**Product:** a brushless servo motor for the feed and indexing axes of machine tools.

**Who needs it and why**
- Machine builders and retrofit firms. Their motors run whole shifts in coolant spray, get belts and couplings forced on, and are repaired on site.

**Output**
- 11 Nm continuous, up to 3,500 rpm; 30 Nm peak for acceleration.
- Customer's drive: 330 V DC link, 16 A continuous, 42 A peak. It reads resolvers or encoders and takes a trip signal if the winding overheats.
- Phase order U, V, W turns the shaft clockwise, seen from its end (IEC 60034-8).

**Shaft loads**
- Running: 600 N across the middle of the shaft end and 200 N along it; 20,000 h bearing life at full speed.
- Fitting a hub, at rest: 4,000 N across the middle of the shaft end, 700 N inwards.
- Rotor balanced to G2.5.

**Must fit**
- Flange with the pilot and bolt circle of FF165: 142 mm square, pilot 130 j6 x 3.5 mm, four 11 mm holes on a 165 mm circle. M10 screws go in from the motor's side.
- Shaft end 24 k6 x 50 mm, key 8 x 7 x 40 mm, M8 centre thread.
- Power cable wired on site through an M32 gland. Signal plug to MIL-DTL-5015, shell size 18, 12 pins. Both cables lead towards the flange.

**Limits**
- 400 mm long with the shaft, 160 mm wide, 225 mm high, 26 kg.
- Air up to 40 °C, no fan; mounted on a 355 mm square plate.
- IP65.

**Service**
- Position feedback can be changed without disturbing the bearings.

**Volume:** 2,000 a year.

**Maker:** an electric-motor works with winding, machining, fabrication and test departments, and the usual outside foundries, moulders, presswork, extrusion, plating and catalogue suppliers.

**Design reasoning**

**What the axis asks for**

At 3,500 rpm, 11 Nm is 4.0 kW. Without a fan, the heat has to leave through the frame and the mounting plate. The shaft sees two sets of loads: 600 N across it while running, and 4,000 N once, at rest, when someone forces a hub on.

I choose a permanent magnet rotor inside a wound stator, with six poles. That needs 175 Hz at full speed, which 0.5 mm sheet tolerates. The stator has 18 slots, a 70 mm bore and a stack 120 mm long. Nine coils of 16 turns, three in series, give 48 turns a phase. I estimate a hot back EMF of 63 V peak between lines per 1,000 rpm, to be tested. Then 15 A gives 3 x 25.7 V x 15 / 104.7 = 11 Nm. Drag raises that to about 15.7 A at full speed, just inside the drive's 16 A. A 100 mm stack with the same turns would need nearly 19 A. More turns of thinner wire would bring the current back, but with about 30% more heat in the copper.

Cold, the EMF is about 70 V per 1,000 rpm, or 245 V at full speed, under the 330 V link. At 42 A I expect 30 Nm, a little under the straight-line 30.9 because the iron saturates.

**Getting the heat out and the screws in**

Each turn has five 1.0 mm wires, 3.9 mm² in all, so 15.7 A is 4 A/mm². A phase has 0.13 ohm warm, and 3 x 15.7² x 0.13 = 96 W. With an estimated 120 W in the iron and 30 W of friction, I expect the winding 70 K above the air, at 110 °C.

The stack is shrunk into an aluminium housing with 0.16 mm of interference. At 100 °C the aluminium outgrows the steel by 130 x 11.5e-6 x 80 = 0.12 mm, so 0.04 mm of the fit is left at nominal sizes; whether the tolerances of bore and stack keep it tight must be worked out. Even if the stack did not yield at all, the wall would see on average 69,000 x 0.16 / 130 = 85 MPa. An iron housing would be the robust habit, but the section of about 3,800 mm² over 184 mm weighs 1.9 kg in aluminium and 5.0 kg in iron. That would add 3 kg, and iron conducts heat worse.

The housing cannot run up to the flange. Its corner bosses reach a radius of 83.5 mm and the mounting holes sit at 82.5 mm, so they would be covered. The front shield therefore has a neck 132 mm across, from 10 to 52 mm behind the flange face, then a collar that bolts to the housing. Between flange and collar bolt heads there is 36.4 mm. An M10 x 25 hexagon screw, 31.4 mm with its head, goes in; much longer ones do not.

Long screws from the rear into the collar would save four threads, but taking off the rear shield would then loosen the front joint. I use four M6 x 25 in front, with 14.4 mm of thread in the aluminium, and four M6 x 55 behind.

**Shaft and bearings**

The bearing centres are 217 mm apart, and the load acts 45 mm in front of the first. Running, the front bearing takes 600 x 262 / 217 = 724 N. Adding 200 N of thrust and 130 N from the preload spring, the equivalent load on a 6206 is about 1,045 N. With 19.5 kN of capacity that is some 31,000 h. At rest it sees 4,830 N against a static rating of 11.2 kN. The rear 6204 floats under a wave spring.

The highest bending in the C45 shaft is where the 24 mm end meets the 28 mm seal track: 4,000 x 25 mm over 1,357 mm³ is 74 MPa. The output key carries 30 Nm at 12 mm radius, 2,500 N on 3 x 40 mm, or 21 MPa. The 700 N push goes through a circlip into the front inner ring, and from the outer ring into a screwed retainer.

The front shield is cast iron because it holds that fixed bearing. An aluminium seat of 62 mm would open 0.057 mm at 100 °C. The rear shield is aluminium and accepts this, with an O-ring round the bearing against creep.

**Rotor**

A shaft solid out to the magnets would be heavier. I use a mild steel sleeve, 60 mm outside and bored to 46 mm at both ends, with a 32 mm hub pressed and keyed on the shaft. Its 7 mm wall carries half a pole's flux at 14 x 0.9 / 7 = 1.8 T, which is as thin as I would go.

Four rings of six arc magnets are stepped 5 degrees each, so the pulls of the 20 degree slot pitch largely cancel. That costs 4% of torque. Pins set pitch and skew from the keyway. At full speed each 26 g magnet pulls outwards with 112 N. The 0.4 mm glass band could hold them alone at about 9 MPa. It runs 0.6 mm from the stator. Aluminium plates at both ends are drilled to balance.

**Feedback, leads and the box**

An optical encoder resolves more finely, but its electronics would sit on a frame near 100 °C. A resolver is iron and copper, so I put one on the shaft's tail, behind the rear bearing. With the rear cover off, three cleats and a nut free it, and its leads unplug in the terminal box. Keys keep its rotor aligned with the magnets; its stator has to be set to zero again.

Phase leads of 2.5 mm² rise through a grommet to three studs. Resolver and thermal switch wires use a second grommet and end in keyed plugs. Three switches in series, one on each phase, open at 135 °C.

The terminal box stands on the rear shield and overhangs it both ways. Gland and receptacle sit side by side in its front wall, which sets the 92 mm width. The rim slopes 20 degrees to the rear, so the lugs lie above it and a spanner reaches them.

**Making 2,000 a year**

The front shield is sand cast with cores. Its bearing hub is 14 mm thick and the neck at its thinnest 6.5 mm, so the neck would freeze first and starve the hub; the risers must stand on the hub. The housing is an extrusion, bored, with solid corner bosses for the threads. Rear shield, cover and box are gravity die cast, which suits thick threaded sections. The thin lid is pressure die cast. The 480,000 laminations a year justify a progressive die. Slot liners and phase separators are die-cut polyester film, and the wedges are cut from preformed strip. Shaft, sleeve and balancing plates are turned; retainer and rating plate are laser cut. Bearings, seals, resolver, magnets, terminals and connectors are bought.

**Putting it together**

The sheets are baked into packs, stacked, wound and laced. The housing, at 150 °C, drops over them to a shoulder. The rotor is built with its front bearing and shield as one unit and guided in on a fixture, since the magnets pull sideways. Then come rear shield, resolver and box. Direct current pulls the rotor to its zero, the resolver stator is turned to match and clamped, and the cover and lid close.

**Against the brief**

- 11 Nm to 3,500 rpm within 16 A, 30 Nm at 42 A, winding temperature: to be tested. The current margin is only 2%. If the EMF falls short, the stack must grow; 43 mm of length is free.
- 330 V link: EMF fits; the inductive drop is to be worked out and tested.
- Overheating trip and rotation: met by the switches and phase order.
- Bearing life: met for fatigue, about 31,000 h against 20,000. Grease life on hot inner rings is to be estimated from the maker's chart and tested.
- Fitting loads: met, 74 MPa in the shaft; even tripled at the square shoulder, that is under C45's yield of about 305. The 700 N put 11 MPa on the circlip groove.
- Balance G2.5: to be tested on each rotor.
- Flange, shaft end, cable entries and their direction: met, with a 130 mm pilot, 11 mm holes on 165 mm, a 24 x 50 mm end, and both entries facing the flange.
- Size: met, 357 of 400 mm long, 143.3 of 160 mm wide over the rating plate's rivets, 201 of 225 mm high over a lid screw.
- Mass: met, 20 to 21 of 26 kg by the volumes of the parts.
- IP65: to be tested. The lid has only two screws, so it relies on soft foam at the other corners. That is EPDM, which coolant oil swells; an oil-resistant foam must replace it.
- Feedback service: met, since no bearing or shield comes off.
- 2,000 a year: the processes suit it; winding and machining hours are still to be worked out.

Two more weak spots remain. Polyester film is usually rated for 130 °C, 5 K below the switches. Either the film must change to one rated for 155 °C or the switches must open lower, and its ageing needs a test. And the first iron casting must be sectioned through a rib and a collar corner to show that it is sound.

design.py (build123d, millimetres) builds the pieces and their assembly, and ends with product, the parts list, where each made piece names the folder of its shop programs. Its other words: bodies: what moves as one, the first standing still; joins: how the copies of a body hold; joints: a tree, each at 0 in the pose drawn; flexible: thin and springy; cables: drawn only; order: each copy with the way it comes from, and how far; show: about six seconds of the product at work; stands: false if it is held, hung or bolted down; mounted: what a wall, door or bench holds; in_place: wound, tied or threaded where it sits; carries: the load of its use; yearly: how many are made in a year; spec: the ratings, loads, sizes and flows of such a product; drives: what moves each axis; tools: tool points with their payload. Part 1 of 2:

FILE: design.py
"""Brushless servo motor, frame 142: six poles, resolver, terminal box. 11 Nm, 3,500 rpm.

Round pieces are built about their own z axis, which points from the flange to the rear; their y is up.
"""
from math import asin, cos, degrees, radians, sin, tan

from build123d import *


# Frame; stations are measured from the flange face
FRAME, CORNER_D = 142, 168
AXIS_Z = FRAME / 2
COLLAR_X, HOUSING_X, SHIELD_X, COVER_X, COVER_T = 52, 61, 245, 290, 7
HOUSING_L, SHIELD_L = SHIELD_X - HOUSING_X, COVER_X - SHIELD_X
TIE_PCD, TIE_HOLE, TIE_D, TIE_WASHER_T = 153, 6.6, 6, 1.6
LEAD_IN, DIE_DRAFT = 0.5, 2

# Flange to IEC 60072 FF165, shaft end 24 k6 x 50, key DIN 6885 8 x 7
FLANGE_T, FLANGE_R, MOUNT_PCD, MOUNT_HOLE = 10, 10, 165, 11
PILOT_D, PILOT_H, RECESS_D = 130, 3.5, 80
END_D, END_L = 24, 50
TRACK_D, RECESS_X = 28, 1  # a hub stops on the seal track's square shoulder, in the flange's plane; recess and seal lie behind it
KEY_W, KEY_H, KEY_L, KEYWAY_DEPTH, KEY_ANGLE = 8, 7, 40, 4, 233
KEYWAY_W = KEY_W - 0.04  # P9, a tight seat
CENTRE_THREAD, CENTRE_DRILL, CENTRE_THREAD_L, CENTRE_DRILL_L = 8, 6.8, 19, 25

# Front shield
NECK_D, NECK_FILLET, RIB_W = 132, 2.5, 6
NECK_BORE, HUB_D, RELIEF_D, RELIEF_X, INNER_RIB_END, TRACK_END = 120, 90, 54, 9, 24, 7.5
SEAL_D, SEAL_W, SEAL_FIT = 35, 5, 0.2

# Spigots with O-rings of 2 mm cord
SEAT_D, STATOR_D, SPIGOT_L, SPIGOT_PLAY, SPIGOT_BORE = 128, 130, 6, 0.06, 119
CORD, GROOVE_DEPTH, GROOVE_W, GROOVE_FROM = 2, 1.6, 2.6, 1.6

# Bearings 6206 (fixed) and 6204 (floating): bore, outside, width, inner ring
FRONT_BEARING, REAR_BEARING = (30, 62, 16, 40.4), (20, 47, 14, 28.6)
FRONT_BEARING_X, REAR_BEARING_X, WAVE_H, K5 = 12, 230, 3, 0.01
FRONT_BEARING_END, REAR_BEARING_END = FRONT_BEARING_X + FRONT_BEARING[2], REAR_BEARING_X + REAR_BEARING[2]
SHAFT_CLIP = (28.6, 1.5, 1.6)  # DIN 471: groove, thickness, groove width
RETAINER_D, RETAINER_BORE, RETAINER_T, RETAINER_PCD = 92, 55, 4, 78
RETAINER_NIP = 0.2  # the outer ring stands so far out of its hub, so that the retainer clamps it without end play
HUB_END = FRONT_BEARING_END - RETAINER_NIP

# Housing profile: each fin from, to, measured from the middle of its side
BARREL_D, BARREL_FLATS, BOSS_W, BOSS_D, PROFILE_R = 141, 140.4, 15, 167, 0.8
TOP_FINS, SIDE_FINS = [(17, 20), (29, 32.5), (42, 44.5)], [(17, 20), (22.5, 31), (42, 44.5)]
PLATE_L, PLATE_H, PLATE_T, PLATE_R, PLATE_X, PLATE_EDGE, PLATE_HOLE = 77, 56, 0.5, 1, 106, 3, 2.2
RIVET_D, RIVET_L, RIVET_HOLE, RIVET_HOLE_L = 2, 5, 1.7, 6
RIVET_PITCH = (PLATE_L - 2 * PLATE_EDGE, PLATE_H - 2 * PLATE_EDGE)

# Stator
STACK_X, STACK_L, SHEET_T = 85, 120, 0.5  # the stack is built to its length, within a sheet; nothing bears on its rear end
SHRINK_FIT = 0.16  # 72 MPa in the housing at 20 C, 100 at -20 C, still tight when the thermal switches open; fitted at 150 C
STACK_END = STACK_X + STACK_L
SHEETS, PACK_SHEETS = round(STACK_L / SHEET_T), 30
STATOR_BORE, SLOTS, TOOTH_W, SLOT_MOUTH, SLOT_FROM, SLOT_TO, SLOT_R = 70, 18, 6.5, 2.5, 36.2, 55, 1
NOTCH_W, NOTCH_FROM, STACK_PIN, STACK_PIN_X, STACK_PIN_FROM = 4.2, 62.8, (4, 6), STACK_END - 8, 63.2  # a dowel clocks the stack by its notch
STACK_PIN_HOLE = STACK_PIN[0] - 0.02
LINER_T, WEDGE_T, WEDGE_H, WEDGE_R, CUFF, SEPARATOR_T = 0.25, 0.5, 4.5, 0.8, 3, 0.25
# Each bow is an arc about a centre that lies off the axis, so that it passes inside its neighbour
COILS, COIL_SPAN, BOW_H, BOW_W, BOW_BEND, BOW_R, BOW_SHIFT, BOW_SHIFT_ANGLE = 9, 60, 18, 6.6, 17, 45.5, 11.3, -80
KNEE_L, KNEE_STRAIGHT, KNEE_WAIST, WAIST_R = 9.5, 1.5, 11, (49.5, 42.5)  # half way up the bundle is square, at the outer and at the inner knee
WINDING_END = STACK_END + CUFF + KNEE_L + BOW_H
LACING_FROM, LACING_TO, LACING_UNDER, LACING_T, LACING_W = 37.6, 53.8, 5, 0.8, 1.2
# Seen from the shaft end the angles rise clockwise, so U, V, W turns the shaft clockwise (IEC 60034-8)
FIRST_COIL = 10
PHASES = {"U": (50, 15, 46), "V": (90, 5, 41), "W": (130, -5, 53)}  # first coil's angle, where its lead leaves the bow, radius of its links
THERMAL_ANGLES, STAR_ANGLE, SWITCH = (290, 330, 10), 170, (6, 16, 4)  # a switch on the second coil of each phase

# Rotor
POLES, MAGNET_RINGS, MAGNET_T, MAGNET_W, SKEW_STEP, GLUE_GAP, BAND_T = 6, 4, 4, 28, 5, 0.05, 0.4
RING_L, MAGNET_PLAY = STACK_L / MAGNET_RINGS, 0.2
MAGNET_PIN, MAGNET_PIN_SUNK = (2, 6), 3  # a pin between neighbours sets pole pitch and skew from the keyway
SLEEVE_D, SLEEVE_BORE, SLEEVE_HUB_L, SLEEVE_KEYWAY, KEY_PLAY = 60, 46, 32, 17.3, 0.02
CORE_D, CORE_FIT, SHOULDER_D, SHOULDER_END, NECKED_D, REAR_SHOULDER_D = 28, 0.04, 36, 54, 31, 26
CORE_LEAD_D, CORE_KEY_L = 27.9, 45  # the sleeve slides freely up to its seat, and is 9 onto the key before the fit grips
DISC_D, DISC_T, DISC_SPIGOT_L, DISC_PLAY = 68, 4, 5, 0.1
DISC_FIT = 0.08  # the aluminium plates are pressed into the steel sleeve, where heat tightens them
CORE_CLIP, CORE_CLIP_X = (26.6, 1.5, 1.6), STACK_END + DISC_T + 0.1  # DIN 471: groove, thickness, groove width

# Resolver, size 21, and the shaft's tail
RESOLVER_X, RESOLVER_D, RESOLVER_L, RESOLVER_FLANGE_L, RESOLVER_BODY_D = 256, 52.4, 26, 12, 48
RESOLVER_ROTOR_D, RESOLVER_BORE, RESOLVER_ROTOR_L = 32, 12.7, 24
TAIL_KEY_W, TAIL_KEY_L, TAIL_KEY_X, TAIL_KEYWAY_DEPTH, RESOLVER_KEYWAY = 3, 10, 266, 1.8, 7.8  # DIN 6885 3 x 3
TAIL_KEYWAY_W = TAIL_KEY_W - 0.02
TAIL_SHOULDER_D, TAIL_THREAD, TAIL_RELIEF, TAIL_END = 18, 12, (10.4, 2), 290
CLEAT_PCD, CLEAT_STEP, CLEAT_T = 62, 2, 2
CLEAT_NIP = 0.2  # the resolver's flange stands so much higher than the cleats' step, so that they bear on it

# Rear shield and cover
WEB_T, ROOM_D, REAR_HUB_D, REAR_HUB_L, REAR_HUB_HOLE, RESOLVER_BOSS_D = 6, 120, 60, 16, 39, 74
RESOLVER_BOSS_Z = RESOLVER_X - SHIELD_X + RESOLVER_FLANGE_L - CLEAT_STEP - CLEAT_NIP
WINDOW_R, WINDOW_W, WINDOW_ARC, TIE_SINK_D, TIE_SINK_L = 48, 15, 60, 11, 8.5
TRIP_HOLE, TRIP_ANGLE = 10, 32  # the thermal switches' own way through the bearing wall
COVER_PITCH, COVER_WALL, COVER_SINK_D = (126, 85), 4, 9
JACKS, JACK_THREAD = [(42.5, 63), (-42.5, -63)], 5  # two M5 screws push the cover off its O-ring
BOND_R, BOND_ANGLE, BOND_Z, BOSS_M4 = 48, 150, 15, 11
LEADS_X, POWER_Y, SIGNAL_Y, WAY_D, WAY_L = 264, 0, 20, 17, 21

# Terminal box and lid; heights are measured from the box's underside
BOX_X, BOX, BOX_H, BOX_LAND, BOX_SLOPE, BOX_DRAFT, BOX_R, FOOT_H = 261, 92, 48, 7, 20, 1, 1.5, 3
ENTRY_Z, GLAND_Y, GLAND_THREAD, SOCKET_Y = 24, -22, 32, 22
SOCKET_FLANGE, SOCKET_FLANGE_T, SOCKET_PITCH, SOCKET_BARREL, SOCKET_HOLE = 35, 3, 27, 25.6, 27  # MIL-DTL-5015 receptacle, shell size 18
LID_FRONT, LID_TOP, LID_FLANGE_T, HOOD_W, HOOD_R, NOTCH, LID_SEAT_D = -41, 54, 2.6, 88, 2, 6, 9
NOTCH_R, LID_BLEND, LID_EDGE = 5.5, 1.2, 0.7
LID_SCREWS = [(-36, 41, 51.5), (41, -41, 24)]  # x, y, height of the seat
BOX_WALL, BOX_FRONT_WALL, BOX_FLOOR, LID_WALL, LID_ROOF, LID_BOSS_R = 4, 10, 3, 2.5, 4, 8
FOOT_X, FOOT_L, FOOT_W, FOOT_R, FOOT_SCREW_X, FOOT_PITCH = 6, 42, 82, 5, 5.5, (23, 64)
GASKET_T, GASKET_GAP, GASKET_W, GASKET_PLAY, GROMMET_HOLE = 1.5, 1.2, 3.5, 0.3, 14
FOAM_T, LID_GAP, STOP_D, STOP_SEAT_D, STOP_SINK = 2, 1.3, 6.8, 7.5, 1.5  # the lid stands on two stops
BOARD_X, BOARD_Z, BOARD_T, BOARD_W, BOARD_PITCH, STUD_PITCH, STUD_COLLAR = 30, 15, 10, 18, 56, 15, 2
BARRIER_T, BARRIER_H = 2, 12  # 15 of creepage between the studs, and from them to the earthed screws
EARTH_X, EARTH_PITCH, LID_EARTH = -25, 13, (-8, 0, 41)
HEADER_X, HEADER_Y, HEADER_Z, HEADER_PITCH, HEADER_W, HEADER_H, HEADER_EAR_T, HEADER_RIB_W = -18, 27.5, 12, 19, 7, 10, 3, 8
PLUGS = {"Resolver": (-2, 7), "Thermal": (3.9, 3)}  # place along the socket, and length
PLUG_W, PLUG_H, PLUG_SUNK, PLUG_PLAY, PLUG_BARB = 5, 12, 6, 0.1, 0.4
BOX_Z, FLOOR_GRIP = FRAME + GASKET_GAP + FOOT_H, GASKET_GAP + FOOT_H + BOX_FLOOR
LUG_T, LUG_L, LUG_BARREL, PIN_TAIL = 0.8, 13, 4.6, 12

# Blind tapped holes: thread, tap drill, thread depth, drilled depth
M3_BLIND, M4_BLIND, M5_BLIND = (3, 2.5, 6, 7.5), (4, 3.3, 9, 11), (5, 4.2, 10, 12.5)
M4_DEEP, M6_DEEP = (4, 3.3, 11, 13), (TIE_D, 5, 20, 23)
CLEAR_M3, CLEAR_M4, CLEAR_M5 = 3.4, 4.5, 5.5

ON_BASE = (Align.CENTER, Align.CENTER, Align.MIN)
HANGING = (Align.CENTER, Align.CENTER, Align.MAX)


def polar(r, angle):
    return r * cos(radians(angle)), r * sin(radians(angle))


def slope(angle):
    return tan(radians(angle))


def corners(pitch):
    return [(i * pitch[0] / 2, j * pitch[1] / 2) for i, j in ((1, 1), (-1, 1), (-1, -1), (1, -1))]


def rim_z(x):
    """Height of the box's sloping rim."""
    return BOX_H - (x + BOX / 2 - BOX_LAND) * slope(BOX_SLOPE)


def rim_plane(lift=0):
    return Plane((BOX_LAND - BOX / 2, 0, BOX_H), x_dir=(1, 0, -slope(BOX_SLOPE)), z_dir=(slope(BOX_SLOPE), 0, 1)).offset(lift)


def slot_half_width(r):
    return r * slope(180 / SLOTS) - TOOTH_W / 2 / cos(radians(180 / SLOTS))


def bow_turn(angle):
    """The angle about a bow's own centre at which it crosses a ray from the axis."""
    return angle + degrees(asin(BOW_SHIFT * sin(radians(angle - BOW_SHIFT_ANGLE)) / BOW_R))


def pole_angle(ring, pole):
    """From the keyway to the middle of a magnet."""
    return pole * 360 / POLES + (ring - (MAGNET_RINGS - 1) / 2) * SKEW_STEP


BOW_CENTRE, KNEE_ARC = polar(BOW_SHIFT, BOW_SHIFT_ANGLE), degrees(BOW_H / BOW_R)
BOW_FROM, BOW_TO = bow_turn(-COIL_SPAN / 2) - KNEE_ARC / 2, bow_turn(COIL_SPAN / 2) + KNEE_ARC / 2
SEPARATOR_ARC, SEPARATOR_H = BOW_TO - BOW_FROM - 360 / COILS + 4, BOW_H + KNEE_STRAIGHT
MAGNET_PLACES = [(ring, pole) for ring in range(MAGNET_RINGS) for pole in range(POLES)]
PIN_PLACES = [(pole_angle(ring, pole + 0.5), (ring + 0.5) * RING_L - STACK_L / 2) for ring, pole in MAGNET_PLACES]  # angle, z on the sleeve
RETAINER_SCREWS = [polar(RETAINER_PCD / 2, a) for a in range(0, 360, 90)]
HEADER_SCREWS = [(HEADER_X, HEADER_Y - HEADER_PITCH / 2), (HEADER_X, HEADER_Y + HEADER_PITCH / 2)]
TIES = [polar(TIE_PCD / 2, a) for a in range(45, 360, 90)]
MOUNTS = [polar(MOUNT_PCD / 2, a) for a in range(45, 360, 90)]
CLEATS = [polar(CLEAT_PCD / 2, a) for a in range(0, 360, 120)]
FOOT_SCREWS = [(FOOT_SCREW_X + x, y) for x, y in corners(FOOT_PITCH)]
GROMMETS = [(LEADS_X - BOX_X, POWER_Y), (LEADS_X - BOX_X, SIGNAL_Y)]
BOARD_SCREWS = [(BOARD_X, -BOARD_PITCH / 2), (BOARD_X, BOARD_PITCH / 2)]
EARTHS = [(EARTH_X, EARTH_PITCH / 2), (EARTH_X, -EARTH_PITCH / 2)]  # the bonding leads' screw, and the supply's
STOPS = [(x, y, rim_z(x) - STOP_SINK) for x, y, _ in LID_SCREWS]
PINS = [polar(8, 10 + 40 * k) for k in range(9)] + [polar(3.3, 10 + 120 * k) for k in range(3)]


# ---------------------------------------------------------------- sketches and cutters that several pieces share

def half_section(points, rounds=(), radius=0):
    """A profile to revolve about z, from (diameter, z) points; those numbered in rounds get the radius."""
    with BuildSketch(Plane.XZ) as section:
        Polygon(*[(d / 2, z) for d, z in points], align=None)
        if rounds:
            fillet([section.vertices().sort_by_distance((points[k][0] / 2, points[k][1], 0))[0] for k in rounds], radius)
    return section.sketch


def frame_outline(z, flats=FRAME, across=CORNER_D):
    """Four flats and four turned corners."""
    with BuildSketch(Plane.XY.offset(z)) as outline:
        Circle(across / 2)
        Rectangle(flats, flats, mode=Mode.INTERSECT)
    return outline.sketch


def upright(builder):
    """The faces that run along z and take draft."""
    return builder.faces().filter_by(lambda face: abs(face.normal_at().Z) < 0.001)


def spigot(seat, root, way):
    """(diameter, z) points of a spigot with its O-ring groove and lead-in, from the root to the tip."""
    d, groove = seat - SPIGOT_PLAY, seat - 2 * GROOVE_DEPTH
    steps = [(d, 0), (d, GROOVE_FROM), (groove, GROOVE_FROM), (groove, GROOVE_FROM + GROOVE_W), (d, GROOVE_FROM + GROOVE_W),
             (d, SPIGOT_L - LEAD_IN), (d - 2 * LEAD_IN, SPIGOT_L)]
    return [(dia, root + way * z) for dia, z in steps]


def radial(r, angle, z):
    """A plane that looks away from the z axis."""
    return Plane((*polar(r, angle), z), x_dir=(0, 0, 1), z_dir=(*polar(1, angle), 0))


def blind_thread(thread, drill, thread_l, drill_l):
    """What a drill and a tap take out below z = 0."""
    with BuildPart(mode=Mode.PRIVATE) as hole:
        revolve(half_section([(0, 0), (thread, 0), (thread, -thread_l), (drill, -thread_l), (drill, -drill_l),
                              (0, -drill_l - drill / 2 * slope(20))]), Axis.Z)
    return hole.part


# ---------------------------------------------------------------- frame

def front_shield_neck():
    """The neck with its four ribs, blended into flange and collar."""
    foot = NECK_D + 3 * NECK_FILLET
    with BuildPart(mode=Mode.PRIVATE) as neck:
        with BuildSketch(Plane.XY.offset(FLANGE_T)) as section:
            Circle(NECK_D / 2)
            Rectangle(FRAME, RIB_W)
            Rectangle(RIB_W, FRAME)
            fillet([v for v in section.vertices() if abs(Vector(v.X, v.Y).length - NECK_D / 2) < 0.01], NECK_FILLET)
        extrude(amount=COLLAR_X - FLANGE_T)
        revolve(half_section([(0, 1), (foot, 1), (foot, FLANGE_T), (NECK_D, FLANGE_T), (NECK_D, COLLAR_X), (foot, COLLAR_X),
                              (foot, COLLAR_X + 1), (0, COLLAR_X + 1)], (3, 4), NECK_FILLET), Axis.Z)
    return neck.part


def front_shield_room():
    """The room in the neck, round the bearing hub and its four ribs."""
    end = HOUSING_X + SPIGOT_L
    hub_root = HUB_D + 2 * (HUB_END - FLANGE_T) * slope(DIE_DRAFT)
    neck_root = NECK_BORE - 2 * (end - FLANGE_T) * slope(DIE_DRAFT)
    with BuildPart(mode=Mode.PRIVATE) as room:
        revolve(half_section([(0, HUB_END), (HUB_D, HUB_END), (hub_root, FLANGE_T), (neck_root, FLANGE_T), (NECK_BORE, end), (0, end)], (2, 3), 4), Axis.Z)
        with BuildSketch(Plane.XY.offset(FLANGE_T)):
            with PolarLocations((HUB_D + NECK_BORE) / 4, 4):
                Rectangle((NECK_BORE - HUB_D) / 2 + RIB_W, RIB_W + 1)
        extrude(amount=INNER_RIB_END - FLANGE_T, taper=DIE_DRAFT, mode=Mode.SUBTRACT)
        fillet(room.edges().filter_by(lambda e: e.center().Z < INNER_RIB_END - 1 and min(abs(e.center().X), abs(e.center().Y)) < RIB_W
                                      and e.geom_type != GeomType.CIRCLE), 2)
    return room.part


def make_front_shield():
    bearing_d = FRONT_BEARING[1]
    with BuildPart() as shield:
        # flange and pilot
        with BuildSketch():
            RectangleRounded(FRAME, FRAME, FLANGE_R)
        extrude(amount=FLANGE_T)
        revolve(half_section([(0, 0), (0, -PILOT_H), (PILOT_D - 2 * LEAD_IN, -PILOT_H), (PILOT_D, LEAD_IN - PILOT_H), (PILOT_D, 0)]), Axis.Z)
        # neck, collar and spigot
        add(front_shield_neck())
        extrude(frame_outline(COLLAR_X), HOUSING_X - COLLAR_X)
        revolve(half_section([(0, HOUSING_X), *spigot(SEAT_D, HOUSING_X, 1), (0, HOUSING_X + SPIGOT_L)]), Axis.Z)
        add(front_shield_room(), mode=Mode.SUBTRACT)
        # recess; seal bore, bearing seat and the retainer's screw holes
        revolve(half_section([(0, -PILOT_H), (RECESS_D + 2, -PILOT_H), (RECESS_D - 2, RECESS_X), (SEAL_D + 2 * LEAD_IN, RECESS_X),
                              (SEAL_D, RECESS_X + LEAD_IN), (SEAL_D, RELIEF_X), (RELIEF_D, RELIEF_X), (RELIEF_D, FRONT_BEARING_X),
                              (bearing_d, FRONT_BEARING_X), (bearing_d, HUB_END - 1), (bearing_d + 2, HUB_END), (0, HUB_END)]),
                Axis.Z, mode=Mode.SUBTRACT)
        cutter = blind_thread(*M5_BLIND)
        with Locations(*[(x, y, HUB_END) for x, y in RETAINER_SCREWS]):
            add(cutter, mode=Mode.SUBTRACT)
        with Locations(*MOUNTS):
            Cylinder(MOUNT_HOLE / 2, FLANGE_T, align=ON_BASE, mode=Mode.SUBTRACT)
        with Locations(*[(x, y, COLLAR_X) for x, y in TIES]):
            Cylinder(TIE_HOLE / 2, HOUSING_X - COLLAR_X, align=ON_BASE, mode=Mode.SUBTRACT)
    return shield.part


def make_bearing_retainer():
    with BuildPart() as retainer:
        with BuildSketch():
            Circle(RETAINER_D / 2)
            Circle(RETAINER_BORE / 2, mode=Mode.SUBTRACT)
            with Locations(*RETAINER_SCREWS):
                Circle(CLEAR_M5 / 2, mode=Mode.SUBTRACT)
        extrude(amount=RETAINER_T)
    return retainer.part


def housing_outline():
    """The outside of the extrusion: barrel, six fins a side, a bolt boss at each corner."""
    with BuildSketch() as outline:
        Circle(BARREL_D / 2)
        Rectangle(BARREL_FLATS, BARREL_FLATS, mode=Mode.INTERSECT)
        for near, far in TOP_FINS:
            with GridLocations(near + far, 0, 2, 1):
                Rectangle(far - near, BARREL_D)
        for near, far in SIDE_FINS:
            with GridLocations(0, near + far, 1, 2):
                Rectangle(BARREL_D, far - near)
        Rectangle(CORNER_D, BOSS_W, rotation=45)
        Rectangle(CORNER_D, BOSS_W, rotation=-45)
        Circle(BOSS_D / 2, mode=Mode.INTERSECT)
        fillet([v for v in outline.vertices() if min(abs(v.X), abs(v.Y)) > BOSS_W], PROFILE_R)
    return outline.sketch


HOUSING_BORE = [(SEAT_D + 1.2, 0), (SEAT_D, 1), (SEAT_D, STACK_X - HOUSING_X), (STATOR_D, STACK_X - HOUSING_X),
                (STATOR_D, HOUSING_L - 1), (STATOR_D + 1.2, HOUSING_L)]


def make_housing():
    with BuildPart() as housing:
        extrude(housing_outline(), HOUSING_L)
        revolve(half_section([(0, 0), *HOUSING_BORE, (0, HOUSING_L)]), Axis.Z, mode=Mode.SUBTRACT)
        # screw holes in both ends, placed from the bore
        cutter = blind_thread(*M6_DEEP)
        with Locations(Plane.XY.offset(HOUSING_L), Plane(origin=(0, 0, 0), z_dir=(0, 0, -1))):
            with Locations(*TIES):
                add(cutter, mode=Mode.SUBTRACT)
        # hole for the stack's dowel, in the underside
        with Locations(radial(BARREL_FLATS / 2, -90, STACK_PIN_X - HOUSING_X)):
            Cylinder(STACK_PIN_HOLE / 2, BARREL_FLATS / 2 - NOTCH_FROM, align=HANGING, mode=Mode.SUBTRACT)
        # holes for the rating plate's rivets
        with Locations(Plane((-BARREL_D / 2, 0, PLATE_X - HOUSING_X), x_dir=(0, 0, 1), z_dir=(-1, 0, 0))):
            with GridLocations(*RIVET_PITCH, 2, 2):
                Cylinder(RIVET_HOLE / 2, RIVET_HOLE_L, align=HANGING, mode=Mode.SUBTRACT)
    return housing.part


WAVE_SEAT_Z, RESOLVER_SEAT_Z = REAR_BEARING_END + WAVE_H - SHIELD_X, RESOLVER_X - SHIELD_X
CREEP_RING_Z, CREEP_GROOVE_D = REAR_BEARING_X + REAR_BEARING[2] / 2 - SHIELD_X, REAR_BEARING[1] + 2 * GROOVE_DEPTH
REAR_SEAT_D, RESOLVER_SEAT_D, COVER_SEAT_L = REAR_BEARING[1] + 0.02, RESOLVER_D + 0.04, SPIGOT_L + 1


def rear_shield_rooms():
    """What the die leaves free in the rear shield, from behind and through the bearing wall."""
    room_root = ROOM_D - 2 * (SHIELD_L - WEB_T) * slope(DIE_DRAFT)
    boss_root = RESOLVER_BOSS_D + 2 * (RESOLVER_BOSS_Z - WEB_T) * slope(DIE_DRAFT)
    with BuildPart(mode=Mode.PRIVATE) as rooms:
        revolve(half_section([(0, RESOLVER_BOSS_Z), (RESOLVER_BOSS_D, RESOLVER_BOSS_Z), (boss_root, WEB_T), (room_root, WEB_T),
                              (ROOM_D, SHIELD_L), (0, SHIELD_L)], (2, 3), 2), Axis.Z)
        with BuildSketch(Plane.XY.offset(WEB_T - 1)):
            with Locations(polar(BOND_R, BOND_ANGLE)):
                Circle(BOSS_M4 / 2)
        extrude(amount=BOND_Z - WEB_T + 1, taper=DIE_DRAFT, mode=Mode.SUBTRACT)
        with BuildSketch():
            SlotArc(Edge.make_circle(WINDOW_R, start_angle=90 - WINDOW_ARC / 2, end_angle=90 + WINDOW_ARC / 2), WINDOW_W)
            with Locations(polar(WINDOW_R, TRIP_ANGLE)):
                Circle(TRIP_HOLE / 2)
        extrude(amount=WEB_T, taper=-DIE_DRAFT)
    return rooms.part


def rear_shield_front(spigot_points, hub_l):
    """Spigot and bearing hub, with the rounded trough between them."""
    spigot_l, lean = -spigot_points[-1][1], 2 * slope(DIE_DRAFT)
    trough = [(SPIGOT_BORE + (spigot_l - SPIGOT_L) * lean, -spigot_l), (SPIGOT_BORE - SPIGOT_L * lean, 0),
              (REAR_HUB_D + REAR_HUB_L * lean, 0), (REAR_HUB_D + (REAR_HUB_L - hub_l) * lean, -hub_l)]
    return half_section([*trough, (0, -hub_l), (0, 1), (spigot_points[0][0], 1), *spigot_points], (1, 2), 2)


def make_rear_shield():
    top = Plane((0, FRAME / 2, BOX_X - SHIELD_X), x_dir=(0, 0, 1), z_dir=(0, 1, 0))  # x and y as in the box
    with BuildPart() as shield:
        extrude(frame_outline(0), SHIELD_L)
        revolve(rear_shield_front(spigot(STATOR_D, 0, -1), REAR_HUB_L), Axis.Z)
        add(rear_shield_rooms(), mode=Mode.SUBTRACT)
        # seats of bearing, resolver and cover
        revolve(half_section([(0, -REAR_HUB_L), (REAR_SEAT_D + 2 * LEAD_IN, -REAR_HUB_L), (REAR_SEAT_D, LEAD_IN - REAR_HUB_L),
                              (REAR_SEAT_D, WAVE_SEAT_Z), (REAR_HUB_HOLE, WAVE_SEAT_Z), (REAR_HUB_HOLE, WEB_T), (RESOLVER_BODY_D, WEB_T), (RESOLVER_BODY_D, RESOLVER_SEAT_Z),
                              (RESOLVER_SEAT_D, RESOLVER_SEAT_Z), (RESOLVER_SEAT_D, RESOLVER_BOSS_Z - LEAD_IN),
                              (RESOLVER_SEAT_D + 2 * LEAD_IN, RESOLVER_BOSS_Z), (RESOLVER_SEAT_D + 2 * LEAD_IN, SHIELD_L - COVER_SEAT_L),
                              (SEAT_D, SHIELD_L - COVER_SEAT_L), (SEAT_D, SHIELD_L - 1), (SEAT_D + 1.2, SHIELD_L), (0, SHIELD_L)]),
                Axis.Z, mode=Mode.SUBTRACT)
        # groove for the O-ring that keeps the floating bearing from creeping round
        with Locations((0, 0, CREEP_RING_Z)):
            Cylinder(CREEP_GROOVE_D / 2, GROOVE_W, mode=Mode.SUBTRACT)
        # screw holes from behind
        with Locations(*[(x, y, SHIELD_L) for x, y in TIES]):
            CounterBoreHole(TIE_HOLE / 2, TIE_SINK_D / 2, TIE_SINK_L)
        for places, z, hole in ((corners(COVER_PITCH), SHIELD_L, M4_DEEP), (CLEATS, RESOLVER_BOSS_Z, M3_BLIND),
                                ([polar(BOND_R, BOND_ANGLE)], BOND_Z, M4_BLIND)):
            cutter = blind_thread(*hole)
            with Locations(*[(x, y, z) for x, y in places]):
                add(cutter, mode=Mode.SUBTRACT)
        # screw holes and ways for the leads under the box
        cutter = blind_thread(*M5_BLIND)
        with Locations(top):
            with Locations(*FOOT_SCREWS):
                add(cutter, mode=Mode.SUBTRACT)
            with Locations(*GROMMETS):
                CounterSinkHole(WAY_D / 2, WAY_D / 2 + LEAD_IN, WAY_L, 90)
    return shield.part


def cover_dish():
    """The hollow inside the rear cover."""
    floor = SPIGOT_BORE - 2 * (SPIGOT_L + COVER_T - COVER_WALL) * slope(DIE_DRAFT + 1)
    return half_section([(0, -SPIGOT_L), (SPIGOT_BORE, -SPIGOT_L), (floor, COVER_T - COVER_WALL), (0, COVER_T - COVER_WALL)], (2,), 2)


def cover_plate():
    """The frame's outline with draft and a bevelled rear edge."""
    with BuildPart(mode=Mode.PRIVATE) as plate:
        extrude(frame_outline(0), COVER_T)
        draft(upright(plate), Plane.XY, DIE_DRAFT + 1)
        chamfer(plate.faces().sort_by(Axis.Z)[-1].edges(), 0.8)
    return plate.part


def make_rear_cover():
    with BuildPart() as cover:
        add(cover_plate())
        revolve(half_section([(0, 0), *spigot(SEAT_D, 0, -1), (0, -SPIGOT_L)]), Axis.Z)
        revolve(cover_dish(), Axis.Z, mode=Mode.SUBTRACT)
        with Locations(*[(x, y, COVER_T) for x, y in corners(COVER_PITCH)]):
            CounterSinkHole(CLEAR_M4 / 2, COVER_SINK_D / 2, counter_sink_angle=90)
        with Locations(*JACKS):
            Hole(JACK_THREAD / 2)
    return cover.part


def make_rating_plate():
    with BuildPart() as plate:
        with BuildSketch():
            RectangleRounded(PLATE_L, PLATE_H, PLATE_R)
            with GridLocations(*RIVET_PITCH, 2, 2):
                Circle(PLATE_HOLE / 2, mode=Mode.SUBTRACT)
        extrude(amount=PLATE_T)
    return plate.part


# ---------------------------------------------------------------- terminal box

def opening(plane, front, side, rear, boss, corner=None):
    """A rectangle from x = front to rear and y = -side to side, less the two corners that hold the lid's screws."""
    (x0, y0, _), (x1, y1, _) = LID_SCREWS
    with BuildSketch(plane) as shape:
        Polygon((front, -side), (x1 - boss, -side), (x1 - boss, y1 + boss), (rear, y1 + boss),
                (rear, side), (x0 + boss, side), (x0 + boss, y0 - boss), (front, y0 - boss), align=None)
        inner = [v for v in shape.vertices() if abs(v.Y) < side - 0.1 and front + 0.1 < v.X < rear - 0.1]
        fillet(inner, corner or boss / 2)
    return shape.sketch


def box_room(above=0, stock=0):
    """The room inside the box, with the bosses for terminal board, earth screws and signal socket standing in it."""
    side = BOX / 2 - BOX_WALL
    with BuildPart(mode=Mode.PRIVATE) as room:
        extrude(opening(Plane.XY.offset(BOX_FLOOR), BOX_FRONT_WALL - BOX / 2, side, side, LID_BOSS_R), BOX_H + above - BOX_FLOOR)
        draft(upright(room), Plane.XY.offset(BOX_H), 0.5 - DIE_DRAFT)
        fillet(room.edges().filter_by(lambda e: e.center().Z < BOX_H - 1), 1.5)
        with BuildSketch(Plane.XY.offset(BOX_FLOOR)):
            with Locations(*BOARD_SCREWS):
                Circle(BOSS_M4 / 2)
            with Locations((EARTH_X, 0)):
                SlotCenterToCenter(EARTH_PITCH, BOSS_M4, rotation=90)
        extrude(amount=BOARD_Z + stock - BOX_FLOOR, taper=DIE_DRAFT, mode=Mode.SUBTRACT)
        with BuildSketch(Plane.XY.offset(BOX_FLOOR)):
            SlotCenterPoint((HEADER_X, side), HEADER_SCREWS[0], HEADER_RIB_W + 1)
            SlotCenterPoint(LID_SCREWS[1][:2], BOARD_SCREWS[0], HEADER_RIB_W + 1)  # a web, so that the die has no thin blade there
        extrude(amount=HEADER_Z - BOX_FLOOR, taper=DIE_DRAFT, mode=Mode.SUBTRACT)
    return room.part


def foot_outline(inset=0):
    with BuildSketch() as outline:
        with Locations((FOOT_X, 0)):
            RectangleRounded(FOOT_L - 2 * inset, FOOT_W - 2 * inset, FOOT_R - inset)
    return outline.sketch


def box_outside(above=0, below=0):
    """Walls and foot with their draft; the front stands 2 proud until it is milled square."""
    with BuildPart(mode=Mode.PRIVATE) as outside:
        with BuildSketch():
            with Locations((-1, 0)):
                RectangleRounded(BOX + 2, BOX, BOX_R)
        extrude(amount=BOX_H + above)
        draft(upright(outside), Plane.XY.offset(BOX_H), -BOX_DRAFT)
        extrude(foot_outline(), -FOOT_H - below, taper=DIE_DRAFT)
        fillet(outside.faces().filter_by(Plane.XY).sort_by(Axis.Z)[1].inner_wires()[0].edges(), 1.5)
    return outside.part


def make_terminal_box():
    front = Plane((-BOX / 2, 0, ENTRY_Z), x_dir=(0, -1, 0), z_dir=(-1, 0, 0))
    with BuildPart() as box:
        add(box_outside())
        add(box_room(), mode=Mode.SUBTRACT)
        split(bisect_by=front, keep=Keep.BOTTOM)
        split(bisect_by=rim_plane(), keep=Keep.BOTTOM)
        # the land that stands on the rear shield, inside the gasket
        extrude(foot_outline(GASKET_W + GASKET_PLAY), -FOOT_H - GASKET_GAP)
        # entries for gland and receptacle
        cutter = blind_thread(*M3_BLIND)
        with Locations(front):
            with Locations((-GLAND_Y, 0)):
                Cylinder(GLAND_THREAD / 2, BOX_FRONT_WALL + 2, align=HANGING, mode=Mode.SUBTRACT)
            with Locations((-SOCKET_Y, 0)):
                Cylinder(SOCKET_HOLE / 2, BOX_FRONT_WALL + 2, align=HANGING, mode=Mode.SUBTRACT)
                with GridLocations(SOCKET_PITCH, SOCKET_PITCH, 2, 2):
                    add(cutter, mode=Mode.SUBTRACT)
        # holes in floor, bosses and rim
        with Locations(*[(x, y, HEADER_Z) for x, y in HEADER_SCREWS]):
            add(cutter, mode=Mode.SUBTRACT)
        for places, d in ((FOOT_SCREWS, CLEAR_M5), (GROMMETS, GROMMET_HOLE)):
            with Locations(*[(x, y, BOX_FLOOR) for x, y in places]):
                Cylinder(d / 2, FLOOR_GRIP, align=HANGING, mode=Mode.SUBTRACT)
        with Locations(*STOPS):
            Cylinder(STOP_SEAT_D / 2, 3 * STOP_SINK, align=ON_BASE, mode=Mode.SUBTRACT)
        cutter = blind_thread(*M4_BLIND)
        with Locations(*[(x, y, BOARD_Z) for x, y in (*BOARD_SCREWS, *EARTHS)], *STOPS):
            add(cutter, mode=Mode.SUBTRACT)
    return box.part


def lid_room():
    """The room under the lid's hood, with the boss for its earth screw."""
    side = HOOD_W / 2 - LID_WALL - 0.7
    with BuildPart(mode=Mode.PRIVATE) as room:
        extrude(opening(Plane.XY.offset(LID_TOP - LID_ROOF), LID_FRONT + 6, side - 0.7, BOX / 2 - LID_WALL - 2.2, NOTCH + LID_WALL + 1.3),
                -BOX_H)
        draft(upright(room), Plane.XY.offset(LID_TOP - LID_ROOF), DIE_DRAFT)
        fillet(room.edges().filter_by(lambda e: e.center().Z > LID_TOP - BOX_H), 1)
        boss_l = LID_TOP - LID_ROOF - LID_EARTH[2]
        boss = half_section([(0, 0), (LID_SEAT_D, 0), (LID_SEAT_D + 1, boss_l), (LID_SEAT_D + 4, boss_l), (LID_SEAT_D + 4, boss_l + 1),
                             (0, boss_l + 1)], (2,), 1)
        revolve(Pos(LID_EARTH) * boss, Axis(LID_EARTH, (0, 0, 1)), mode=Mode.SUBTRACT)
    return room.part


def lid_outside():
    """Flange, two screw seats and hood, down to the sloping joint and its stops."""
    base = rim_z(BOX / 2)
    with BuildPart(mode=Mode.PRIVATE) as hood:
        extrude(opening(Plane.XY.offset(base), LID_FRONT + 0.2, HOOD_W / 2, BOX / 2 - 0.3, NOTCH, NOTCH_R), LID_TOP - base, taper=BOX_DRAFT)
        fillet(hood.edges().filter_by(lambda e: e.center().Z > base + 1), HOOD_R)
    with BuildPart(mode=Mode.PRIVATE) as lid:
        for lift, inset in ((LID_GAP, 0), (LID_GAP + LID_FLANGE_T, LID_FLANGE_T * slope(BOX_DRAFT))):
            with BuildSketch(rim_plane(lift)):
                with Locations((along_rim((LID_FRONT + BOX / 2) / 2) - lift * slope(BOX_SLOPE), 0)):
                    RectangleRounded(along_rim(BOX / 2) - along_rim(LID_FRONT) - 2 * inset, BOX - 2 * inset, BOX_R)
        loft()
        fillet(lid.faces().sort_by(Axis(rim_plane().origin, rim_plane().z_dir))[-1].edges(), LID_EDGE)
        with Locations(*LID_SCREWS):
            Cylinder(LID_SEAT_D / 2, NOTCH, align=ON_BASE, mode=Mode.SUBTRACT)
            Cone(LID_SEAT_D / 2 + 0.3, LID_SEAT_D / 2, NOTCH, align=HANGING)
        add(hood.part)
        split(bisect_by=rim_plane(LID_GAP), keep=Keep.TOP)
        ledge = rim_plane(LID_GAP + LID_FLANGE_T)
        fillet([e for e in lid.edges() if e.length > HOOD_W / 2 and abs(ledge.to_local_coords(e.center()).Z) < 0.01
                and HOOD_W / 2 - 1 < abs(e.center().Y) < HOOD_W / 2], LID_BLEND)
        # stops, which locate the lid and set the gasket's squeeze
        with Locations(*STOPS):
            Cone(STOP_D / 2, STOP_D / 2 + 0.25, 3 * STOP_SINK + 0.5, align=ON_BASE)
    return lid.part


def make_box_lid():
    with BuildPart() as lid:
        add(lid_outside())
        add(lid_room(), mode=Mode.SUBTRACT)
        with Locations(*LID_SCREWS):
            Hole(CLEAR_M4 / 2)
        cutter = blind_thread(*M4_BLIND)
        with Locations(Plane(LID_EARTH, z_dir=(0, 0, -1))):
            add(cutter, mode=Mode.SUBTRACT)
    return lid.part


def along_rim(x):
    """Where a point of the box's rim lies on the flat lid gasket."""
    return (x + BOX / 2 - BOX_LAND) / cos(radians(BOX_SLOPE))


def gasket_edge(front, side, rear, boss):
    """Corners of a line on the flat lid gasket that keeps boss away from both screws."""
    (x0, y0, _), (x1, y1, _) = LID_SCREWS
    return [(along_rim(x), y) for x, y in ((front, -side), (x1 - boss, -side), (x1 - boss, y1 + boss), (rear, y1 + boss),
                                           (rear, side), (x0 + boss, side), (x0 + boss, y0 - boss), (front, y0 - boss))]


def make_lid_gasket():  # soft foam, since two screws can't press solid rubber at the other two corners
    side = BOX / 2 - BOX_WALL
    with BuildPart() as gasket:
        with BuildSketch() as sketch:
            Polygon(*gasket_edge(LID_FRONT, BOX / 2, BOX / 2 - 0.6, STOP_SEAT_D / 2 + GASKET_PLAY), align=None)
            Polygon(*gasket_edge(BOX_FRONT_WALL + 1 - BOX / 2, side, side, LID_BOSS_R), align=None, mode=Mode.SUBTRACT)
            fillet(sketch.vertices(), BOX_R)
        extrude(amount=FOAM_T)
    return gasket.part


def make_box_gasket():
    with BuildPart() as gasket:
        extrude(foot_outline(), GASKET_T)
        extrude(foot_outline(GASKET_W), GASKET_T, mode=Mode.SUBTRACT)
    return gasket.part


# ---------------------------------------------------------------- stator

SLOT_POINTS = [(STATOR_BORE / 2 - 1, -SLOT_MOUTH / 2), (SLOT_FROM, -SLOT_MOUTH / 2), (SLOT_FROM, -slot_half_width(SLOT_FROM)),
               (SLOT_TO, -slot_half_width(SLOT_TO)), (SLOT_TO, slot_half_width(SLOT_TO)), (SLOT_FROM, slot_half_width(SLOT_FROM)),
               (SLOT_FROM, SLOT_MOUTH / 2), (STATOR_BORE / 2 - 1, SLOT_MOUTH / 2)]


def slot_section(inset, near=SLOT_FROM):
    """A slot from near outward, less inset at its flanks and bottom."""
    far = SLOT_TO - inset
    half = [slot_half_width(r) - inset / cos(radians(180 / SLOTS)) for r in (near, far)]
    with BuildSketch() as section:
        Polygon((near, -half[0]), (far, -half[1]), (far, half[1]), (near, half[0]), align=None)
        fillet(section.vertices().group_by(Axis.X)[-1], SLOT_R - inset)
    return section.sketch


def make_lamination():
    # Fully annealed electrical steel M400-50A, 0.5 over its insulating and bonding varnish
    with BuildSketch() as slot:
        Polygon(*SLOT_POINTS, align=None)
        fillet(slot.vertices().group_by(Axis.X)[-1], SLOT_R)
    with BuildPart() as lamination:
        with BuildSketch():
            Circle((STATOR_D + SHRINK_FIT) / 2)
            Circle(STATOR_BORE / 2, mode=Mode.SUBTRACT)
            with PolarLocations(0, SLOTS):
                add(slot.sketch, mode=Mode.SUBTRACT)
            with Locations((0, -STATOR_D / 2)):
                RectangleRounded(NOTCH_W, STATOR_D - 2 * NOTCH_FROM, SHEET_T, mode=Mode.SUBTRACT)  # for the stacking tool's key, and the dowel
        extrude(amount=SHEET_T)
    return lamination.part


def make_slot_liner():
    with BuildPart() as liner:
        extrude(slot_section(0), STACK_L + 2 * CUFF)
        extrude(slot_section(LINER_T), STACK_L + 2 * CUFF, mode=Mode.SUBTRACT)
    return liner.part


def wedge_section(inset):
    """The slot's mouth end inside the liner, as high as the wedge's legs, less inset."""
    near, far = SLOT_FROM + inset, SLOT_FROM + WEDGE_H
    half = [slot_half_width(r) - (LINER_T + inset) / cos(radians(180 / SLOTS)) for r in (near, far)]
    with BuildSketch() as section:
        Polygon((near, -half[0]), (far, -half[1]), (far, half[1]), (near, half[0]), align=None)
        fillet(section.vertices().group_by(Axis.X)[0], WEDGE_R - inset)
    return section.sketch


def make_slot_wedge():
    with BuildPart() as wedge:
        extrude(wedge_section(0), STACK_L + 2 * CUFF)
        extrude(wedge_section(WEDGE_T), STACK_L + 2 * CUFF, mode=Mode.SUBTRACT)
    return wedge.part


def make_phase_separator():
    inner, outer = 2 * BOW_R + BOW_W, 2 * (BOW_R + SEPARATOR_T) + BOW_W
    with BuildPart() as separator:
        revolve(half_section([(inner, 0), (outer, 0), (outer, SEPARATOR_H), (inner, SEPARATOR_H)]), Axis.Z, SEPARATOR_ARC)
    return separator.part


def bow_sector(z, start, arc):
    """A length of the bow, seen along the axis."""
    with BuildSketch(Plane.XY.offset(z)) as sector:
        with BuildLine(Pos(BOW_CENTRE)):
            inner, outer = (CenterArc((0, 0), BOW_R + side * BOW_W / 2, start, arc) for side in (-1, 1))
            Line(inner @ 0, outer @ 0)
            Line(inner @ 1, outer @ 1)
        make_face()
    return sector.sketch


def make_coil():
    """Sixteen turns of five 1.0 mm wires, as one bundle: two slot sides, four knees, two bows. The wire fills 61% of a knee or bow."""
    cuff, bow = STACK_L / 2 + CUFF, STACK_L / 2 + CUFF + KNEE_L
    near, far = SLOT_FROM + WEDGE_R, SLOT_TO - SLOT_R
    half = [slot_half_width(r) - SLOT_R for r in (near, far)]
    side = slot_section(LINER_T, SLOT_FROM + WEDGE_H) + wedge_section(WEDGE_T)
    with BuildPart() as coil:
        extrude(bow_sector(bow, BOW_FROM, BOW_TO - BOW_FROM), BOW_H, dir=(0, 0, 1))
        fillet(coil.edges().group_by(Axis.Z)[-1].filter_by(GeomType.LINE), BOW_BEND)
        for angle, start, r in zip((-COIL_SPAN / 2, COIL_SPAN / 2), (BOW_FROM, BOW_TO - KNEE_ARC), WAIST_R):
            with BuildSketch():
                add(side, rotation=angle)
            extrude(amount=cuff)
            with BuildSketch(Plane.XY.offset(cuff).rotated((0, 0, angle)), mode=Mode.PRIVATE) as root:
                Polygon((near, -half[0]), (far, -half[1]), (far, half[1]), (near, half[0]), align=None)
            with BuildSketch(Plane.XY.offset((cuff + bow - KNEE_STRAIGHT) / 2).rotated((0, 0, angle)), mode=Mode.PRIVATE) as waist:
                with Locations((r, 0)):
                    Rectangle(KNEE_WAIST, KNEE_WAIST)
            head = bow_sector(bow - KNEE_STRAIGHT, start, KNEE_ARC)
            loft([root.sketch, waist.sketch, head], ruled=True)
            extrude(head, KNEE_STRAIGHT, dir=(0, 0, 1))
        mirror(about=Plane.XY)
    return coil.part


def make_lacing():
    """One hitch of the cord that runs round an end winding, over two bows and the separator between them."""
    height, width = LACING_UNDER + BOW_H, LACING_TO - LACING_FROM
    with BuildPart() as hitch:
        with BuildSketch(Plane.XZ):
            with Locations(((LACING_FROM + LACING_TO) / 2, height / 2 - LACING_UNDER)):
                RectangleRounded(width + 2 * LACING_T, height + 2 * LACING_T, LACING_T + 0.3)
                RectangleRounded(width, height, 0.3, mode=Mode.SUBTRACT)
        extrude(amount=LACING_W / 2, both=True)
    return hitch.part


def make_thermal_switch():
    with BuildPart() as switch:
        Box(*SWITCH, align=ON_BASE)
        fillet(switch.edges().filter_by(Axis.Y), 1)
    return switch.part


def make_star_splice():
    with BuildPart() as splice:
        Box(6, 12, 6, align=ON_BASE)
        fillet(splice.edges().filter_by(Axis.Y), 2)
    return splice.part


# ---------------------------------------------------------------- rotor

TAIL_SEAT_END = RESOLVER_X + RESOLVER_ROTOR_L
KEYWAY_END, CORE_MIDDLE = KEY_L + KEY_W / 2 - END_L, STACK_X + STACK_L / 2
CORE_KEY_X = CORE_MIDDLE + (CORE_KEY_L - SLEEVE_HUB_L) / 2
# The shaft's steps: diameter, the station where each ends, and its lead-in (across, along)
BREAK = (LEAD_IN, LEAD_IN)

SHAFT_STEPS = [(END_D + K5, 0, BREAK), (TRACK_D, TRACK_END, (0.3, 0.8)), (FRONT_BEARING[0] + K5, FRONT_BEARING_END, BREAK),
               (SHOULDER_D, SHOULDER_END, None), (NECKED_D, STACK_X - DISC_T, None),
               (CORE_D + CORE_FIT, CORE_MIDDLE + SLEEVE_HUB_L / 2, ((CORE_D + CORE_FIT - CORE_LEAD_D) / 2, LEAD_IN)),
               (CORE_LEAD_D, STACK_END + 2 * DISC_T + LEAD_IN, BREAK), (REAR_SHOULDER_D, REAR_BEARING_X, BREAK),
               (REAR_BEARING[0] + K5, REAR_BEARING_END, BREAK), (TAIL_SHOULDER_D, RESOLVER_X + 1, BREAK),
               (RESOLVER_BORE - 0.02, TAIL_SEAT_END, (0.3, 0.3)), (TAIL_THREAD, TAIL_END, (0.8, 0.8))]
# Two circlip grooves and the thread's relief: diameter, start, width
SHAFT_GROOVES = [(SHAFT_CLIP[0], FRONT_BEARING_X - SHAFT_CLIP[2], SHAFT_CLIP[2]), (CORE_CLIP[0], CORE_CLIP_X, CORE_CLIP[2]),
                 (TAIL_RELIEF[0], TAIL_SEAT_END, TAIL_RELIEF[1])]
# Keyways in one line: middle, length, width, floor. The first is open to the end
KEYWAYS = [(KEYWAY_END - END_L / 2, END_L, KEYWAY_W, END_D / 2 - KEYWAY_DEPTH), (CORE_KEY_X, CORE_KEY_L, KEYWAY_W, CORE_D / 2 - KEYWAY_DEPTH),
           (TAIL_KEY_X, TAIL_KEY_L, TAIL_KEYWAY_W, RESOLVER_BORE / 2 - TAIL_KEYWAY_DEPTH)]


def shaft_profile():
    """(diameter, z) points along the shaft, with a lead-in where each step rises."""
    points, start = [], -END_L
    for d, end, lead in SHAFT_STEPS:
        if not lead:
            points += [(d, start), (d, end)]
        elif end < SHOULDER_END:
            points += [(d - 2 * lead[0], start), (d, start + lead[1]), (d, end)]
        else:
            points += [(d, start), (d, end - lead[1]), (round(d - 2 * lead[0], 3), end)]
        start = end
    return list(dict.fromkeys(points))


def make_shaft():
    with BuildPart() as shaft:
        revolve(half_section([(0, -END_L), *shaft_profile(), (0, TAIL_END)]), Axis.Z)
        for d, start, width in SHAFT_GROOVES:
            revolve(half_section([(d, start), (SHOULDER_D, start), (SHOULDER_D, start + width), (d, start + width)]), Axis.Z, mode=Mode.SUBTRACT)
        # centre hole DIN 332 M8
        cutter = blind_thread(CENTRE_THREAD, CENTRE_DRILL, CENTRE_THREAD_L, CENTRE_DRILL_L)
        with Locations(Plane((0, 0, -END_L), z_dir=(0, 0, -1))):
            add(cutter, mode=Mode.SUBTRACT)
        revolve(half_section([(0, -END_L), (CENTRE_THREAD + 2, -END_L), (0, (CENTRE_THREAD / 2 + 1) / slope(30) - END_L)]), Axis.Z, mode=Mode.SUBTRACT)
        for middle, length, width, floor in KEYWAYS:
            with BuildSketch(radial(floor, 0, middle)):
                SlotOverall(length, width)
        extrude(amount=KEY_H, mode=Mode.SUBTRACT)
    return shaft.part


def make_rotor_sleeve():
    half = [(SLEEVE_D, 0), (SLEEVE_D, STACK_L / 2 - LEAD_IN), (SLEEVE_D - 2 * LEAD_IN, STACK_L / 2), (SLEEVE_BORE + 2 * LEAD_IN, STACK_L / 2),
            (SLEEVE_BORE, STACK_L / 2 - LEAD_IN), (SLEEVE_BORE, SLEEVE_HUB_L / 2), (CORE_D + 2, SLEEVE_HUB_L / 2),
            (CORE_D, SLEEVE_HUB_L / 2 - 1), (CORE_D, 0)]
    with BuildPart() as sleeve:
        revolve(half_section(half), Axis.Z)
        mirror(about=Plane.XY)
        with Locations((SLEEVE_KEYWAY / 2, 0)):
            Box(SLEEVE_KEYWAY, KEY_W + KEY_PLAY, SLEEVE_HUB_L, mode=Mode.SUBTRACT)
        with Locations(*[radial(SLEEVE_D / 2, angle, z) for angle, z in PIN_PLACES]):
            Cylinder(MAGNET_PIN[0] / 2, MAGNET_PIN_SUNK, align=HANGING, mode=Mode.SUBTRACT)
    return sleeve.part


DISC_SPIGOT_D, DISC_BORE = SLEEVE_BORE + DISC_FIT, CORE_D + DISC_PLAY


def make_balancing_plate():  # drilled as needed to balance the rotor to G2.5
    end = DISC_T + DISC_SPIGOT_L
    with BuildPart() as plate:
        revolve(half_section([(DISC_BORE + 2 * LEAD_IN, 0), (DISC_D - 2 * LEAD_IN, 0), (DISC_D, LEAD_IN), (DISC_D, DISC_T),
                              (DISC_SPIGOT_D, DISC_T), (DISC_SPIGOT_D, end - LEAD_IN), (DISC_SPIGOT_D - 2 * LEAD_IN, end),
                              (DISC_BORE + 2 * LEAD_IN, end), (DISC_BORE, end - LEAD_IN), (DISC_BORE, LEAD_IN)]), Axis.Z)
    return plate.part


def make_magnet():  # an arc with parallel sides
    with BuildPart() as magnet:
        with BuildSketch():
            Circle(SLEEVE_D / 2 + MAGNET_T)
            Circle(SLEEVE_D / 2 + GLUE_GAP, mode=Mode.SUBTRACT)
            Rectangle(SLEEVE_D, MAGNET_W, align=(Align.MIN, Align.CENTER), mode=Mode.INTERSECT)
        extrude(amount=(RING_L - MAGNET_PLAY) / 2, both=True)
        chamfer(magnet.edges().filter_by(GeomType.CIRCLE), 0.3)
    return magnet.part


# ---------------------------------------------------------------- bought parts

def make_ring(bore, outside, width, edge=0):
    with BuildPart() as ring:
        with BuildSketch():
            Circle(outside / 2)
            Circle(bore / 2, mode=Mode.SUBTRACT)
        extrude(amount=width)
        if edge:
            chamfer(ring.edges().filter_by(GeomType.CIRCLE), edge)
    return ring.part


def make_inner_ring(bearing):
    return make_ring(bearing[0], bearing[3], bearing[2], 0.3)


def make_outer_ring(bearing):
    return make_ring(bearing[3] + 0.6, bearing[1], bearing[2], 0.3)


def make_o_ring(bore):
    with BuildPart() as ring:
        Torus((bore + CORD) / 2, CORD / 2)
    return ring.part


def make_shaft_seal():
    bore = TRACK_D
    with BuildPart() as seal:
        revolve(half_section([(SEAL_D + SEAL_FIT, 0), (SEAL_D + SEAL_FIT, SEAL_W - 0.5), (SEAL_D - 0.8, SEAL_W), (SEAL_D - 2, SEAL_W), (SEAL_D - 2, 2),
                              (bore + 2.8, 2), (bore + 2.8, 4.4), (bore + 1.2, 4.4), (bore - 0.4, 3.6), (bore + 1.2, 1.6), (bore + 0.2, 0.6),
                              (bore + 1.6, 0), (bore + 2.6, 0), (bore + 2.6, 0.5), (bore + 4.6, 0.5), (bore + 4.6, 0)]), Axis.Z)
    return seal.part


def make_circlip(bore, outside, thickness, eye_r, gap):
    with BuildPart() as clip:
        with BuildSketch():
            Circle(outside / 2)
            Circle(bore / 2, mode=Mode.SUBTRACT)
            with Locations((0, outside / 2)):
                Rectangle(gap, outside / 2, mode=Mode.SUBTRACT)
            with Locations((-gap / 2 - 2, eye_r), (gap / 2 + 2, eye_r)):
                Circle(0.9, mode=Mode.SUBTRACT)
        extrude(amount=thickness)
    return clip.part


def make_key(length, width, height, round_ends):
    with BuildPart() as key:
        with BuildSketch():
            SlotOverall(length, width) if round_ends else Rectangle(length, width)
        extrude(amount=height)
        chamfer(key.faces().sort_by(Axis.Z)[-1].edges(), 0.3)
    return key.part


def make_dowel(d, length):
    with BuildPart() as dowel:
        Cylinder(d / 2, length, align=ON_BASE)
        chamfer(dowel.edges().filter_by(GeomType.CIRCLE), 0.1 * d)
    return dowel.part


def make_resolver_rotor():
    with BuildPart() as rotor:
        add(make_ring(RESOLVER_BORE, RESOLVER_ROTOR_D, RESOLVER_ROTOR_L, 0.3))
        Box(RESOLVER_KEYWAY, TAIL_KEY_W + KEY_PLAY, RESOLVER_ROTOR_L, align=(Align.MIN, Align.CENTER, Align.MIN), mode=Mode.SUBTRACT)
    return rotor.part


def make_resolver_stator():
    with BuildPart() as stator:
        revolve(half_section([(RESOLVER_ROTOR_D + 0.6, 0), (RESOLVER_D - 0.6, 0), (RESOLVER_D, 0.3), (RESOLVER_D, RESOLVER_FLANGE_L),
                              (RESOLVER_BODY_D, RESOLVER_FLANGE_L), (RESOLVER_BODY_D, RESOLVER_L), (RESOLVER_ROTOR_D + 0.6, RESOLVER_L)]), Axis.Z)
    return stator.part


def make_cleat():
    with BuildPart() as cleat:
        revolve(half_section([(3.2, 0), (9, 0), (9, CLEAT_STEP), (13, CLEAT_STEP), (13, CLEAT_STEP + CLEAT_T), (3.2, CLEAT_STEP + CLEAT_T)]), Axis.Z)
    return cleat.part


def make_cap_screw(d, length, head, key):
    with BuildPart() as screw:
        revolve(half_section([(0, -length), (0.8 * d, -length), (d, 0.1 * d - length), (d, 0), (head, 0), (head, 0.9 * d), (head - 0.2 * d, d), (0, d)]), Axis.Z)
        with BuildSketch(Plane.XY.offset(d)):
            RegularPolygon(key / 2, 6, major_radius=False)
        extrude(amount=-0.55 * d, mode=Mode.SUBTRACT)
    return screw.part


def make_pan_screw(d, length, head, height):
    with BuildPart() as screw:
        revolve(half_section([(0, -length), (0.8 * d, -length), (d, 0.1 * d - length), (d, 0), (head, 0), (head, height), (0, height)], (5,), 0.55 * height), Axis.Z)
        with BuildSketch(Plane.XY.offset(height)):
            Rectangle(0.5 * head, 0.2 * d)
            Rectangle(0.2 * d, 0.5 * head)
        extrude(amount=-0.6 * height, mode=Mode.SUBTRACT)
    return screw.part


def make_countersunk_screw(d, length, head, key):
    with BuildPart() as screw:
        revolve(half_section([(0, -length), (0.8 * d, -length), (d, 0.1 * d - length), (d, (d - head) / 2), (head, 0), (0, 0)]), Axis.Z)
        with BuildSketch():
            RegularPolygon(key / 2, 6, major_radius=False)
        extrude(amount=-0.45 * d, mode=Mode.SUBTRACT)
    return screw.part


def make_hexagon(flats, height, bore=0, shank=None):
    """A nut, or with a shank (diameter, length) a bolt."""
    with BuildPart() as hexagon:
        with BuildSketch():
            RegularPolygon(flats / 2, 6, major_radius=False)
        extrude(amount=height)
        edge = 0.06 * flats
        revolve(half_section([(bore, 0), (flats, 0), (1.2 * flats, edge), (1.2 * flats, height - edge), (flats, height), (bore, height)]),
                Axis.Z, mode=Mode.INTERSECT)
        if shank:
            d, length = shank
            revolve(half_section([(0, -length), (0.8 * d, -length), (d, 0.1 * d - length), (d, 0), (0, 0)]), Axis.Z)
    return hexagon.part


def make_drive_rivet():
    with BuildPart() as rivet:
        revolve(half_section([(0, -RIVET_L), (RIVET_HOLE - 0.2, -RIVET_L), (RIVET_D, 0.6 - RIVET_L), (RIVET_D, 0), (3.6, 0), (3.6, 1.3), (0, 1.3)], (5,), 1.2), Axis.Z)
    return rivet.part


def make_gland_body():
    groove = GLAND_THREAD + 2 * GROOVE_W  # for the O-ring against the wall
    with BuildPart() as body:
        with BuildSketch(Plane.XY.offset(2)):
            RegularPolygon(20, 6, major_radius=False)
        extrude(amount=5)
        revolve(half_section([(0, 2), (43.5, 2), (43.5, 6), (40, 7), (0, 7)]), Axis.Z, mode=Mode.INTERSECT)
        revolve(half_section([(0, -9), (GLAND_THREAD - 2, -9), (GLAND_THREAD, -8), (GLAND_THREAD, GROOVE_DEPTH),
                              (groove, GROOVE_DEPTH), (groove, 0), (43, 0), (43, 2), (34, 2), (34, 16), (0, 16)]), Axis.Z)
        revolve(half_section([(0, -9), (24, -9), (24, 8), (30, 8), (30, 16), (0, 16)]), Axis.Z, mode=Mode.SUBTRACT)
    return body.part
